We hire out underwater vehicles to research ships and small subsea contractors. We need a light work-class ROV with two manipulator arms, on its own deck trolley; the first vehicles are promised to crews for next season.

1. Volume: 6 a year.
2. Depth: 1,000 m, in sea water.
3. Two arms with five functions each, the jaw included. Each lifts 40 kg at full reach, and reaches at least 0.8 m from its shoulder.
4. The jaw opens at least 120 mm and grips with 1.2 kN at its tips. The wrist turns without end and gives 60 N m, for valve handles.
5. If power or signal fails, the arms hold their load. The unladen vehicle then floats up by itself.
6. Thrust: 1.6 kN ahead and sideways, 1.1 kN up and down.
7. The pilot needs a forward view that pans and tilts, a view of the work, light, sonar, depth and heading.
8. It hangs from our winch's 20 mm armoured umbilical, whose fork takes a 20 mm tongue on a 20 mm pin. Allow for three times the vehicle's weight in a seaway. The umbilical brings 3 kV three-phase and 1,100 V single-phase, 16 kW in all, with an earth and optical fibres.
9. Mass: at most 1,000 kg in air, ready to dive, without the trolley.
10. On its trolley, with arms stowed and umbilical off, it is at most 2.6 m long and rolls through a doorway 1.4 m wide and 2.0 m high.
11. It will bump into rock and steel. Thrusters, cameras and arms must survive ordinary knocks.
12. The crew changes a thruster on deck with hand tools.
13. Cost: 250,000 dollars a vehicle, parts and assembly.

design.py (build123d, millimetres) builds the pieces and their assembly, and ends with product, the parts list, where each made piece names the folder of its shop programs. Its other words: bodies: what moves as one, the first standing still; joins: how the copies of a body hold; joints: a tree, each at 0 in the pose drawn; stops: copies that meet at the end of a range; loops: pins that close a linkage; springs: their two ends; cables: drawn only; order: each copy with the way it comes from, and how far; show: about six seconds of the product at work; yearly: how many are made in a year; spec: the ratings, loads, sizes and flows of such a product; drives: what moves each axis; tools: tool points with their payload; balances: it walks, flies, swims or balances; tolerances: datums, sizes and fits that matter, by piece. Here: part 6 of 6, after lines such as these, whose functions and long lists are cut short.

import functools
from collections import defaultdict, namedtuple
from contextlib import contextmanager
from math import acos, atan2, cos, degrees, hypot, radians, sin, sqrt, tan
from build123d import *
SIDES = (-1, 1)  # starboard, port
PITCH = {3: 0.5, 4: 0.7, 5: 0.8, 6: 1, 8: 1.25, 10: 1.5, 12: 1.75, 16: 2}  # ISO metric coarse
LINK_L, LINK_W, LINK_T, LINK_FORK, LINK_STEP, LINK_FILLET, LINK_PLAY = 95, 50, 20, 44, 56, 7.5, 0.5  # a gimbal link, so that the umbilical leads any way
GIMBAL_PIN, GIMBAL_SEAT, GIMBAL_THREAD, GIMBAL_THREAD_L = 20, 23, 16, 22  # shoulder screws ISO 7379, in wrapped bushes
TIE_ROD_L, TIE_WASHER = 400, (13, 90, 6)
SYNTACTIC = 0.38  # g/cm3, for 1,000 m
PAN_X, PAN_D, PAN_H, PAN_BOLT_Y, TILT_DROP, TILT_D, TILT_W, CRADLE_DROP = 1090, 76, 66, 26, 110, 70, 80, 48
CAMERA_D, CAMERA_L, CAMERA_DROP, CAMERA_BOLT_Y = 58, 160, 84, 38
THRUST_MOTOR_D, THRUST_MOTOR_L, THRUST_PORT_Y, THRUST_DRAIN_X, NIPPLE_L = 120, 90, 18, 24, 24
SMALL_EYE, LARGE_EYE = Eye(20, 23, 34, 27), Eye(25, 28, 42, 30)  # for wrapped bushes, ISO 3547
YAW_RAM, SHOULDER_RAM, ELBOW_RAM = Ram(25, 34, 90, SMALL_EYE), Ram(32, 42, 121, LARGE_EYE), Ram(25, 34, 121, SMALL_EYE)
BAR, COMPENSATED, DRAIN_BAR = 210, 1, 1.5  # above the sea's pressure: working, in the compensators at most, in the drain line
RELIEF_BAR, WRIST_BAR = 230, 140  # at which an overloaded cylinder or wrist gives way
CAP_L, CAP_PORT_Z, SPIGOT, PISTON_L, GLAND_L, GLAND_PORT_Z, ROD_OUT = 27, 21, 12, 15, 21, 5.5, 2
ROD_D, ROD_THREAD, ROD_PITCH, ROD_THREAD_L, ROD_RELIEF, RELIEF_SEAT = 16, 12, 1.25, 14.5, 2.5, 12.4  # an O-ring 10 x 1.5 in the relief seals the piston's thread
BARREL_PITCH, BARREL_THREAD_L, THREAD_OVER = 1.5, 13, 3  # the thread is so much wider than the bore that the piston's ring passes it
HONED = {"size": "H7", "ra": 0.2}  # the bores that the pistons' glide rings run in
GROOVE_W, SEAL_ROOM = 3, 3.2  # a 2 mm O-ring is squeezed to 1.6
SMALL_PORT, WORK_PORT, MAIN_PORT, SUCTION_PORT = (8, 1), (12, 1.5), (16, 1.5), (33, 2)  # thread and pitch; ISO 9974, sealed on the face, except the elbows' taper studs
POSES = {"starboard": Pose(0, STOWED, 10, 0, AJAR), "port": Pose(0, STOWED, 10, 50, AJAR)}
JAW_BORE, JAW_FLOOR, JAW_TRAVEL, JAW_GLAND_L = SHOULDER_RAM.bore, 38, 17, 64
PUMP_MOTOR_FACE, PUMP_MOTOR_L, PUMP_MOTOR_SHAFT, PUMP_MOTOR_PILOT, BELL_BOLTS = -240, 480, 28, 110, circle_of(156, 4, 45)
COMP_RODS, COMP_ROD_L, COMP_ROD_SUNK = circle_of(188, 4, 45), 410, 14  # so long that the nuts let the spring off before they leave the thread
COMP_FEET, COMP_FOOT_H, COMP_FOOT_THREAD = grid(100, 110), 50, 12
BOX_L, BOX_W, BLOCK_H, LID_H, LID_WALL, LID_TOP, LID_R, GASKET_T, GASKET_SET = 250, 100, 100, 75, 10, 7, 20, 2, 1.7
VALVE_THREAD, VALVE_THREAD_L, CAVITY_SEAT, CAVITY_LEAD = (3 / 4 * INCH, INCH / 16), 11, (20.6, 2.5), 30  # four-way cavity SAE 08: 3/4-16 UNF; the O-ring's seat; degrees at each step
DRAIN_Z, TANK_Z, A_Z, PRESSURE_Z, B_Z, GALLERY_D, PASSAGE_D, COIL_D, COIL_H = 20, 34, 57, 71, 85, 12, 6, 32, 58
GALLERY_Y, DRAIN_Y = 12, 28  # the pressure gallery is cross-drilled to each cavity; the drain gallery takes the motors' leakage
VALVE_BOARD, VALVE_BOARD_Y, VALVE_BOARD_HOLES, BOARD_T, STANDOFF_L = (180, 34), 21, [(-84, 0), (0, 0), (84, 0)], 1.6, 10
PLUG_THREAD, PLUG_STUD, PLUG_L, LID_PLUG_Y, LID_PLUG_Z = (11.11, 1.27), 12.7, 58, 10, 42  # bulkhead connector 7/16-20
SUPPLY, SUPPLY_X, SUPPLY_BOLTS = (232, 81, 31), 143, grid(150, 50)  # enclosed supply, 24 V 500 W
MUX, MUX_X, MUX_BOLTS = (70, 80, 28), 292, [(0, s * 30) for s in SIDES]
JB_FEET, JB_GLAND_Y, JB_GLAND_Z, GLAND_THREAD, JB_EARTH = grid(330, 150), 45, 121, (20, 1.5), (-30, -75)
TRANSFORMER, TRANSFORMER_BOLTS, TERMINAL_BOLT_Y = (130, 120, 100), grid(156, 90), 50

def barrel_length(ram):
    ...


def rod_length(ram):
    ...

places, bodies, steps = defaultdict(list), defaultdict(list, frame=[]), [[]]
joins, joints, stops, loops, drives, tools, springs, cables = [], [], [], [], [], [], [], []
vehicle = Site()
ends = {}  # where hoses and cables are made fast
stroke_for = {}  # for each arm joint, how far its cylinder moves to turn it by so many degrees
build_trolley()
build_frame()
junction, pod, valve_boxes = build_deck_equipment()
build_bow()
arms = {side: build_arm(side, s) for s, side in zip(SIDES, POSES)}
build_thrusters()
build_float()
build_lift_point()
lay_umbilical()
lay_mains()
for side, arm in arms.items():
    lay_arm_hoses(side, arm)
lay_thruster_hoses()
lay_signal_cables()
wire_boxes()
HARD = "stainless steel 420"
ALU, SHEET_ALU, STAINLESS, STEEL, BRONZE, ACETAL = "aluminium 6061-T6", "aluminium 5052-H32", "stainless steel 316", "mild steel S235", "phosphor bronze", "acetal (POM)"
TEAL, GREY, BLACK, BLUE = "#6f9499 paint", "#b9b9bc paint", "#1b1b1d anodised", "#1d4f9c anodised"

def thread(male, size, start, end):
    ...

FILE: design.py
def stud(size, length):
    return [thread(True, size, (0, 0, 0), (0, 0, -length))]


def sockets(d, points, z, depth):
    return [thread(False, (d, PITCH[d]), (x, y, z), (x, y, z + depth)) for x, y in points]


def axial(male, d, pitch, *spans):
    return [thread(male, (d, pitch), (0, 0, a), (0, 0, b)) for a, b in spans]


def made(material, finish, *names, **more):
    return {name: {"folder": name.lower().replace(" ", "_"), "material": material, "finish": finish, **more} for name in names}


def unit(sold_as, material, finish, grams, **more):
    return {"bought": sold_as, "material": material, "finish": finish, "grams": grams, **more}


def cylinder_pieces():
    pieces = {}
    for name, eye in (("Rod eye", SMALL_EYE), ("Lift eye", LARGE_EYE)):
        pieces |= made(STAINLESS, "stainless steel", name, threads=axial(False, ROD_THREAD, ROD_PITCH, (eye.length, eye.length - ROD_THREAD_L)))
    for name, ram in (("Yaw", YAW_RAM), ("Shoulder", SHOULDER_RAM), ("Elbow", ELBOW_RAM)):
        ends_at = (GROOVE_W, BARREL_THREAD_L), (barrel_length(ram) - GROOVE_W, barrel_length(ram) - BARREL_THREAD_L)
        pieces |= made(STAINLESS, "stainless steel", f"{name} barrel", threads=axial(False, ram.bore + THREAD_OVER, BARREL_PITCH, *ends_at))
    for size, ram in (("Small", ELBOW_RAM), ("Large", SHOULDER_RAM)):
        pieces |= made(STAINLESS, "stainless steel", f"{size} cap", threads=axial(True, ram.bore + THREAD_OVER, BARREL_PITCH, (CAP_L + GROOVE_W, CAP_L + SPIGOT)))
        pieces |= made(BRONZE, "bronze", f"{size} gland", threads=axial(True, ram.bore + THREAD_OVER, BARREL_PITCH, (-GROOVE_W, -SPIGOT)))
        pieces |= made(BRONZE, "bronze", f"{size} piston", threads=axial(False, ROD_THREAD, ROD_PITCH, (0, PISTON_L - ROD_RELIEF)))
    for name, ram in (("Short", YAW_RAM), ("Long", ELBOW_RAM)):
        ends_at = (-ROD_RELIEF, -ROD_THREAD_L), (rod_length(ram) + ROD_RELIEF, rod_length(ram) + ROD_THREAD_L)
        pieces |= made(HARD, "chrome", f"{name} rod", threads=axial(True, ROD_THREAD, ROD_PITCH, *ends_at))
    return pieces | made(HARD, "chrome", "Jaw rod", threads=axial(True, ROD_THREAD, ROD_PITCH, (-ROD_RELIEF, -ROD_THREAD_L)))


def standard_parts():
    """Screws, nuts and O-rings, by their names; screws and nuts are A4 stainless."""
    norms = {"Screw": "ISO4762", "Countersunk screw": "ISO10642", "Lock nut": "ISO7040", "Washer": "ISO7089", "O-ring": "ORING"}
    found = {name: name.rpartition(" ") for name in places}
    return {name: {"bought": f"{norms[kind]} {size}", **({"material": "rubber NBR"} if kind == "O-ring" else {"material": STAINLESS, "finish": "stainless steel"})} for name, (kind, _, size) in found.items() if kind in norms}


CASTOR = "heavy trolley swivel castor with tail brake, red polyurethane wheel 160, 300 kg"
PUMP_MOTOR = "oil-filled submersible motor 3 kV three-phase 15 kW 2900 rpm, with its own diaphragm compensator and thermistor"
PUMP = "pressure-compensated axial piston pump 16 cm3, 210 bar, SAE A, epoxy-coated, with case drain, 12.5 kW power limiter and relief valve"
THRUSTER_MOTOR = "subsea hydraulic piston motor 5 cm3, 210 bar, 16 mm keyed shaft, case open to the bearings, with drain port"
WRIST_MOTOR = "gerotor hydraulic motor 40 cm3, 140 bar, splined shaft 17 x 14, case open to the bearing, with drain port"
VALVE = "4/3 proportional solenoid cartridge valve SAE 08, 250 bar, both lines open to tank at rest, two coils 24 V 0.4 A"
PAN_TILT = "oil-filled pan and tilt actuator, two servo motors 24 V 20 W with worm gears, 10 N m"


def arm_moves(**values):
    """Starboard and port values for each axis; yaw, shoulder and elbow are given in degrees and moved by their cylinders."""
    moves = {f"{side} {axis}": value[k] for k, side in enumerate(POSES) for axis, value in values.items()}
    return dict((f"{name} stroke", stroke_for[name](value)) if name in stroke_for else (name, value) for name, value in moves.items())


def propellers(turns):
    return {d["joint"]: turns * 360 for d in drives if d["joint"].endswith("thruster")}


def reservoir_port(line):
    """A point in the passage behind one of its fittings."""
    _, end, outward = ends["compensator", -1, line]
    return [*(Vector(end) - Vector(outward) * (NIPPLE_L + 12))]


product = {
    "name": "Light work-class ROV with two five-function hydraulic arms, on its deck trolley",
    "yearly": 6,
    "pieces": {
        **made(STEEL, TEAL, "Trolley leg", "Long stretcher", "Short stretcher", "Knee brace", "Castor foot", "Seat pad", "Seat chock"),
        **made(ALU, "aluminium", "Rail", "Ballast rail", "Post", "Cross member", "Lift member", "Lift beam", "Lift column", "Thruster beam", "Thruster hanger", "Hanger plate", "Hanger rib", "Rail end", "Rail lug", "Arm pad", "Deck", "Bow shelf"),
        **made(ALU, "aluminium", "Wear plate", "Guard stay", "Nozzle rim", "Bearing housing", "Bearing spacer", "Bell housing", "Compensator piston", "Junction base", "Junction rim", "Junction lid"),
        **made(SHEET_ALU, "aluminium", "Sonar hoop", "Hoop tie", "Pod tray", "Junction wall"),
        **made("HDPE", "black plastic", "Fender", "Saddle"),
        **made("HDPE", "#e2cd08 plastic", "Float skin"),
        **made(ALU, GREY, "Guard post", "Guard cap", "Guard top", "Guard nose", "Guard sill", "Guard strut", "Guard bar", "Guard stub", "Guard flange", "Post lug"),
        **made(SHEET_ALU, GREY, "Camera hoop"),
        **made(ACETAL, "#3b3a38 plastic", "Nozzle"),
        **made(ACETAL, "black plastic", "Long sleeve", "Short sleeve", "Lift sleeve", "Wrist bumper"),
        **made(ALU, BLUE, "Strut ring"),
        **made("PA12", "black plastic", "Left propeller", "Right propeller"),
        **made(STAINLESS, "stainless steel", "Propeller shaft", "Propeller hub", "Lift link", "Lattice", "Wrist spindle"),
        **made(HARD, "chrome", "Long pin", "Short pin", "Lift pin", "Finger pin"),
        **made(HARD, "stainless steel", "Cross pin"),
        **made(HARD, "blackened steel", "Finger"),
        **made("phenolic laminate", "#4a3524 plastic", "Pivot bush"),  # it runs in water, and keeps pin and plate from making a cell
        **made(ALU, BLACK, "Base plate", "Base web", "Base block", "Knuckle", "Cheek", "Upper arm plate", "Back plate", "Forearm plate", "Wrist housing", "Jaw gland", "Palm"),
        **made(ALU, BLACK, "Valve block", "Valve lid", "Pod tube", "Pod head", "Pod cap", "Compensator base", "Compensator cap", "Saddle cap", "Spinner"),
        **made(ALU, "#4b4a3c anodised", "Compensator tube"),
        **made("stainless steel 304", "stainless steel", "Compensator spring"),
        **made("rubber NBR", "black rubber", "Valve gasket"),
        **made("FR4", "green", "Control board", "Valve board"),
        **cylinder_pieces(),
        **standard_parts(),
        "Float core": unit(f"syntactic buoyancy compound, epoxy resin with glass microspheres and macrospheres, {SYNTACTIC} g/cm3, poured", "epoxy resin", "white plastic", 213900),
        "Tie rod": {"bought": f"ROD M12x{TIE_ROD_L}", "material": STAINLESS, "finish": "stainless steel"},
        "Tie washer": unit("plate washer M12 x 90 x 6, A4", STAINLESS, "stainless steel", 298),
        "Earth lug": unit("serrated ring terminal M4 for the earth wire, tinned copper", "copper", "bright steel", 1),
        "Compensator rod": {"bought": f"ROD M8x{COMP_ROD_L}", "material": STAINLESS, "finish": "stainless steel"},
        "Hexagon foot": unit("hexagon spacer M8 x 50, male and female, A4", STAINLESS, "stainless steel", 99, threads=stud((8, PITCH[8]), COMP_FOOT_THREAD) + sockets(8, [(0, 0)], COMP_FOOT_H, -COMP_FOOT_THREAD - 2)),
        "Guide band": unit("PTFE piston guide tape 5.5 x 1.5, cut from the roll for a bore of 160", "PTFE", "#7a5a3a plastic", 9, flexible=True),
        "Magnet band": unit("rubber-bonded piston magnet band 5.5 x 2, cut for a bore of 160", "rubber NBR", "black rubber", 20),
        "Lid seal": unit("O-ring 285 x 3, nbr", "rubber NBR", "black rubber", 8),
        "Castor plate": unit(CASTOR, "zinc steel", "zinc steel", 723),
        "Castor fork": unit(CASTOR, "zinc steel", "zinc steel", 1196),
        "Castor wheel": unit(CASTOR, "PA6", "#7a2a30 plastic", 635),
        "Anode": unit("zinc hull anode 110 x 32 x 18, one bolt", "zinc", "zinc", 380),
        "Disc anode": unit("zinc disc anode 40 x 12, one bolt", "zinc", "zinc", 94),
        "Rivet nut": unit("blind rivet nut M8, flat head, sheet 3-5.5, A4", STAINLESS, "stainless steel", 7.3, threads=sockets(8, [(0, 0)], -7, -8)),
        "Trim lead": unit("cast lead trim weight 220 x 90 x 48, two holes", "lead", "dark grey paint", 10670),
        "Trim foam": unit(f"syntactic foam trim bar 840 x 86 x 46, {SYNTACTIC} g/cm3, 1000 m", "epoxy resin", "black plastic", 1260),
        "Spring pin": unit("coiled spring pin ISO 8748 10 x 24, heavy duty, hardened stainless", HARD, "stainless steel", 11),
        "Guard elbow": unit("butt-weld elbow 90 deg, 55 x 3, R 75, aluminium 6061", ALU, GREY, 156),
        "Yellow bead": unit("umbilical bead float 48 x 33 for 20 mm cable", "PP", "#e6d85c plastic", 16),
        "Cream bead": unit("umbilical bead float 48 x 33 for 20 mm cable", "PP", "#dedbbf plastic", 16),
        "Umbilical termination": unit("potted fork termination for 20 mm armoured umbilical, 50 kN", STAINLESS, "stainless steel", 2900),
        "Shoulder screw": unit("shoulder screw ISO 7379 20 x 50, M16, A4", STAINLESS, "stainless steel", 232, threads=axial(True, GIMBAL_THREAD, PITCH[GIMBAL_THREAD], (-LINK_W, -LINK_W - GIMBAL_THREAD_L))),
        "Bearing inner ring": {"bought": "BEARING 6005"},
        "Bearing outer ring": {"bought": "BEARING 6005"},
        "Wrist bush": unit("wrapped composite bush 45 x 50 x 20, 316 and PTFE", STAINLESS, "stainless steel", 58),
        "Eye bush": unit("wrapped composite bush 20 x 23 x 20, 316 and PTFE", STAINLESS, "stainless steel", 15),
        "Long eye bush": unit("wrapped composite bush 20 x 23 x 30, 316 and PTFE", STAINLESS, "stainless steel", 23),
        "Lift eye bush": unit("wrapped composite bush 25 x 28 x 30, 316 and PTFE", STAINLESS, "stainless steel", 28),
        "Shaft seal": unit("rotary shaft seal 25 x 40 x 7, pressure type for 5 bar, nbr, stainless spring", "rubber NBR", "black rubber", 11.8),
        "Rod seal": unit("U-cup rod seal 16 x 22 x 4, 400 bar", "rubber NBR", "black rubber", 0.8),
        "Rod wiper": unit("press-in rod wiper 16 x 22 x 3/4, nbr lip in a stainless case", "rubber NBR", "black rubber", 1.2),
        "Piston seal 25": unit("piston glide seal 25 x 17.5 x 3.2, PTFE ring on an nbr O-ring, 400 bar", "rubber NBR", "dark grey plastic", 1.2),
        "Piston seal 32": unit("piston glide seal 32 x 24.5 x 3.2, PTFE ring on an nbr O-ring, 400 bar", "rubber NBR", "dark grey plastic", 1.6),
        "Swivel seal": unit("rotary glide seal 45 x 52.5 x 3.2, PTFE ring in an nbr O-ring, 300 bar", "rubber NBR", "dark grey plastic", 2.4),
        "Hose saddle": unit("two-hole pipe saddle 25, A4", STAINLESS, "stainless steel", 26),
        "Key": unit("parallel key DIN6885 A 6 x 6 x 32, A4", STAINLESS, "stainless steel", 8.7),
        "Circlip 10": unit("shaft circlip DIN 471 10 x 1, stainless", "stainless spring steel 301", "stainless steel", 0.4, flexible=True),
        "Circlip 20": unit("shaft circlip DIN 471 20 x 1.2, stainless", "stainless spring steel 301", "stainless steel", 1.3, flexible=True),
        "Circlip 25": unit("shaft circlip DIN 471 25 x 1.2, stainless", "stainless spring steel 301", "stainless steel", 1.9, flexible=True),
        "Band clamp": unit("strapping band clamp 9 x 0.6 with buckle, A4", STAINLESS, "dark grey paint", 9, flexible=True),
        "Cable tie": unit("cable tie 7.6 x 370, nylon, 540 N", "PA6", "white plastic", 5, flexible=True),
        "Standoff": unit("brass board pillar M3, male and female, 10 high", "brass", "brass", 2.2, threads=stud((3, PITCH[3]), 6) + sockets(3, [(0, 0)], STANDOFF_L, -6)),
        "Work fitting": unit("hose end with swivel nut and stud M12x1.5 for DN6 hose, 316", STAINLESS, "stainless steel", 34, threads=stud(WORK_PORT, 10)),
        "Main fitting": unit("hose end with swivel nut and stud M16x1.5 for DN10 hose, 316", STAINLESS, "stainless steel", 58, threads=stud(MAIN_PORT, 10)),
        "Return fitting": unit("hose end with swivel nut and stud M16x1.5 for DN12 hose, 316", STAINLESS, "stainless steel", 70, threads=stud(MAIN_PORT, 10)),
        "Arm fitting": unit("hose end with swivel nut and stud M12x1.5 for DN3 hose, 316", STAINLESS, "stainless steel", 34, threads=stud(WORK_PORT, 10)),
        "Suction fitting": unit("hose end with swivel nut and stud M33x2 for DN25 suction hose, 316", STAINLESS, "stainless steel", 210, threads=stud(SUCTION_PORT, 10)),
        "Main banjo": unit("banjo hose end with hollow bolt M16x1.5 for DN10 hose, 316", STAINLESS, "stainless steel", 145, threads=stud(MAIN_PORT, 10)),
        "Return banjo": unit("banjo hose end with hollow bolt M16x1.5 for DN12 hose, 316", STAINLESS, "stainless steel", 160, threads=stud(MAIN_PORT, 10)),
        "Fill coupling": unit("quick coupling nipple ISO 7241 B with non-return valve, M16x1.5, 316", STAINLESS, "stainless steel", 80, threads=stud(MAIN_PORT, 10)),
        "Relief valve": unit(f"overboard relief valve {COMPENSATED} bar, M16x1.5, 316", STAINLESS, "stainless steel", 85, threads=stud(MAIN_PORT, 10)),
        "Vent valve": unit("pressure relief valve for housings, 7/16-20 with face seal, opens at 1 bar, 6000 m", STAINLESS, "stainless steel", 38, threads=stud(PLUG_THREAD, PLUG_STUD)),
        "Bulkhead fitting": unit("bulkhead hose end M20x1.5 with face seal, for DN6 hose, 316", STAINLESS, "stainless steel", 75, threads=stud(GLAND_THREAD, 10)),
        "Small plug": unit("screw plug DIN908 M8x1 with seal, 316", STAINLESS, "stainless steel", 6, threads=stud(SMALL_PORT, 10)),
        "Small elbow": unit("hose elbow M8x1 taper for DN3 hose, 316", STAINLESS, "stainless steel", 18, threads=stud(SMALL_PORT, 6)),
        "Work plug": unit("screw plug DIN908 M12x1.5 with seal, 316", STAINLESS, "stainless steel", 12, threads=stud(WORK_PORT, 10)),
        "Main plug": unit("screw plug DIN908 M16x1.5 with seal, 316", STAINLESS, "stainless steel", 22, threads=stud(MAIN_PORT, 10)),
        "Suction plug": unit("screw plug DIN908 M33x2 with seal, 316", STAINLESS, "stainless steel", 82, threads=stud(SUCTION_PORT, 10)),
        "Connector": unit("wet-mate bulkhead connector 7/16-20 with face seal and keyed plug, 8 poles, 300 V 5 A", "rubber CR", "black rubber", 60, threads=stud(PLUG_THREAD, PLUG_STUD)),
        "Hybrid connector": unit("bulkhead connector 7/16-20 with face seal and keyed plug, 3 poles 300 V 5 A and one fibre", "rubber CR", "black rubber", 60, threads=stud(PLUG_THREAD, PLUG_STUD)),
        "Depth sensor": unit("bulkhead pressure sensor 7/16-20 with face seal, 160 bar, 24 V 0.2 W, serial", STAINLESS, "stainless steel", 45, threads=stud(PLUG_THREAD, PLUG_STUD)),
        "Attitude sensor": unit("attitude sensor, gyros and accelerometers, 24 V 0.5 W, serial", "aluminium", "orange paint", 20),
        "Compass": unit("subsea fluxgate compass 24 V 2 W, RS-485, 1000 m", "aluminium", BLACK, 480),
        "Level sensor": unit("potted magnetic position sensor, 150 mm, 24 V, 4-20 mA, 1000 m", STAINLESS, "stainless steel", 190, threads=stud((8, PITCH[8]), COMP_FOOT_THREAD)),
        "Oil sensor": unit("subsea pressure and temperature sensor M16x1.5, 250 bar, 24 V, 2 x 4-20 mA", STAINLESS, "stainless steel", 140, threads=stud(MAIN_PORT, 10)),
        "Leak probe": unit("leak probe, two electrodes on an insulating strip, 5 V", "PBT-GF30", "white plastic", 1),
        "Gland nut": unit("gland lock nut M20x1.5, 316", STAINLESS, "stainless steel", 6, threads=axial(False, *GLAND_THREAD, (0, 4))),
        "Cable gland": unit("oil-tight cable gland M20x1.5 with face seal, for cable of 10 to 14, 316", STAINLESS, "stainless steel", 70, threads=stud(GLAND_THREAD, 9)),
        "Small cable gland": unit("oil-tight cable gland M20x1.5 with face seal, for cable of 5 to 9, 316", STAINLESS, "stainless steel", 80, threads=stud(GLAND_THREAD, 9)),
        "Pump motor": unit(PUMP_MOTOR, STAINLESS, "#2c2c30 paint", 74000, threads=sockets(10, BELL_BOLTS, 0, -22)),
        "Pump motor shaft": unit(PUMP_MOTOR, STAINLESS, "bright steel", 510),
        "Coupling": unit("jaw coupling size 28, keyed bores 28 and 19 with set screws, 316", STAINLESS, "stainless steel", 1400),
        "Pump": unit(PUMP, "cast iron", "#34303c paint", 11800),
        "Pump shaft": unit(PUMP, "steel", "bright steel", 190),
        "Filter": unit("pressure filter 10 um, 60 l/min, 250 bar", STAINLESS, "stainless steel", 3800),
        "Oil cooler": unit("sea-cooled plate oil cooler 0.15 kW/K, 60 l/min, 16 bar, 316", STAINLESS, "stainless steel", 4300),
        "Arm valve": unit(f"{VALVE}, 2 l/min", "steel", "black plastic", 380, threads=stud(VALVE_THREAD, VALVE_THREAD_L)),
        "Thruster valve": unit(f"{VALVE}, 10 l/min", "steel", "black plastic", 380, threads=stud(VALVE_THREAD, VALVE_THREAD_L)),
        "Counterbalance valve": unit(f"flanged dual counterbalance valve, 10 l/min, relieves at {RELIEF_BAR} bar", ALU, BLACK, 420),
        "Wrist relief valve": unit(f"flanged motion control valve, 10 l/min, load holding with cross-line relief at {WRIST_BAR} bar", ALU, BLACK, 420),
        "Lock valve": unit(f"in-line dual counterbalance valve, 10 l/min, relieves at {RELIEF_BAR} bar", ALU, BLACK, 620),
        "Thruster motor": unit(THRUSTER_MOTOR, "steel", "#2a2422 paint", 5300),
        "Thruster motor shaft": unit(THRUSTER_MOTOR, "steel", "bright steel", 190),
        "Wrist motor": unit(WRIST_MOTOR, "steel", BLACK, 2000),
        "Wrist motor shaft": unit(WRIST_MOTOR, "steel", "bright steel", 190),
        "Transformer": unit("oil-immersed transformer 1100 V to 230 V, 800 VA, fused", "steel", "dark grey paint", 9500, threads=sockets(4, [(s * TERMINAL_BOLT_Y, 0) for s in SIDES], TRANSFORMER[2], -10)),
        "Terminal rail": unit("high-voltage terminal rail, 6 poles, 3.3 kV 16 A, with earth", "PBT-GF30 V0", "white plastic", 160),
        "Splice box": unit("fibre splice box for oil-filled junction boxes, two splices", "PBT-GF30", "blue plastic", 70),
        "Power supply": unit("enclosed power supply 24 V 500 W, 21 A, 232 x 81 x 31, base-cooled, with fuse", "aluminium", "aluminium", 950, threads=sockets(4, SUPPLY_BOLTS, 0, 6)),
        "Multiplexer": unit("fibre multiplexer 24 V 6 W, two video and twelve isolated serial channels", "aluminium", "blue paint", 180, threads=sockets(4, MUX_BOLTS, 0, 6)),
        "Sonar": unit("scanning sonar 675 kHz, 24 V 20 W, 1000 m", "aluminium", BLACK, 4400),
        "Flood lamp": unit("subsea LED flood lamp 24 V 60 W with tube foot", STAINLESS, "stainless steel", 1500),
        "Spot lamp": unit("subsea LED spot lamp 24 V 30 W with tube foot", "aluminium", "aluminium", 550),
        "Pan base": unit(PAN_TILT, "aluminium", BLACK, 1000, threads=sockets(8, [(0, s * PAN_BOLT_Y) for s in SIDES], 0, -16)),
        "Pan head": unit(PAN_TILT, "aluminium", BLACK, 1100),
        "Tilt cradle": unit(PAN_TILT, "aluminium", "aluminium", 300, threads=sockets(6, [(0, s * CAMERA_BOLT_Y) for s in SIDES], -CRADLE_DROP, 10)),
        "Pilot camera": unit("subsea colour zoom camera 24 V 6 W, 1000 m", "aluminium", "aluminium", 800),
        "Arm camera": unit("subsea wide-angle camera with ring light 24 V 12 W, 1000 m", "aluminium", "#9a9c96 paint", 1300),
    },
    "bodies": dict(bodies),
    "joins": joins,
    "joints": joints,
    "stops": stops,
    "loops": loops,
    "springs": springs,
    "drives": drives,
    "tools": tools,
    "balances": True,  # it swims
    "cables": cables,
    "tolerances": {
        "together": [["Upper arm plate", "Lattice"]],  # the pivots of an arm's two plates and two lattices are reamed as one pack, which stays a set
        **{f"{name} barrel": {"features": [{"at": [ram.bore / 2, 0, barrel_length(ram) / 2], **HONED}]} for name, ram in (("Yaw", YAW_RAM), ("Shoulder", SHOULDER_RAM), ("Elbow", ELBOW_RAM))},
        "Wrist spindle": {"features": [{"at": [JAW_BORE / 2, 0, JAW_FLOOR + PISTON_L], **HONED}]},
    },
    "order": steps[0],
    "show": [
        {"move": {**propellers(2), "pump": 720, "camera tilt": -25, **arm_moves(shoulder=(-30, -19), elbow=(-50, -65), yaw=(-12, 12))}, "seconds": 1.5},
        {"move": {**propellers(4), "camera pan": -25, **arm_moves(shoulder=(-70, -49), elbow=(-15, -60), yaw=(-30, 0), jaw=(14, 14), wrist=(90, -50))}, "seconds": 1.5},
        {"move": {**propellers(5), **arm_moves(jaw=(0, 0))}, "seconds": 0.7},
        {"move": {**propellers(7), "camera pan": 20, **arm_moves(shoulder=(-45, -34), elbow=(-70, -80), wrist=(360, 180))}, "seconds": 1.5},
        {"move": {**propellers(9), "camera pan": 0, "camera tilt": 0, **arm_moves(shoulder=(0, 0), elbow=(0, 0), yaw=(0, 0), wrist=(360, 0))}, "seconds": 1.5},
    ],
    "spec": {
        "grams": 775000,
        "volts": 3000,
        "watts": 16000,
        "ip": 68,
        "loads": [
            *[{"in": copy, "bar": BAR} for copy in ("Shoulder barrel-1", "Elbow barrel-1", "Valve block-1")],
            *[{"in": copy, "bar": COMPENSATED} for copy in ("Junction lid-1", "Compensator tube-1")],
            {"in": "Valve lid-1", "bar": DRAIN_BAR},
        ],
        "work": [
            {"drive": "starboard shoulder stroke", "by": "fluid", "out": "starboard shoulder", "travel": 115, "newtons": 350000, "rated": 16900},  # 40 kg at full reach
            {"drive": "starboard jaw", "by": "fluid", "out": "starboard finger 1", "travel": 37, "newtons": 130000, "rated": 12600},
        ],
        "flows": [
            {"of": "oil", "bar": BAR, "in": valve_boxes[0][0].at(12 - BOX_L / 2, GALLERY_Y, PRESSURE_Z), "out": valve_boxes[0][0].at(BOX_L / 2 - 12, GALLERY_Y, PRESSURE_Z)},
            {"of": "oil", "bar": COMPENSATED, "in": reservoir_port("return"), "out": reservoir_port("suction")},
        ],
    },
}
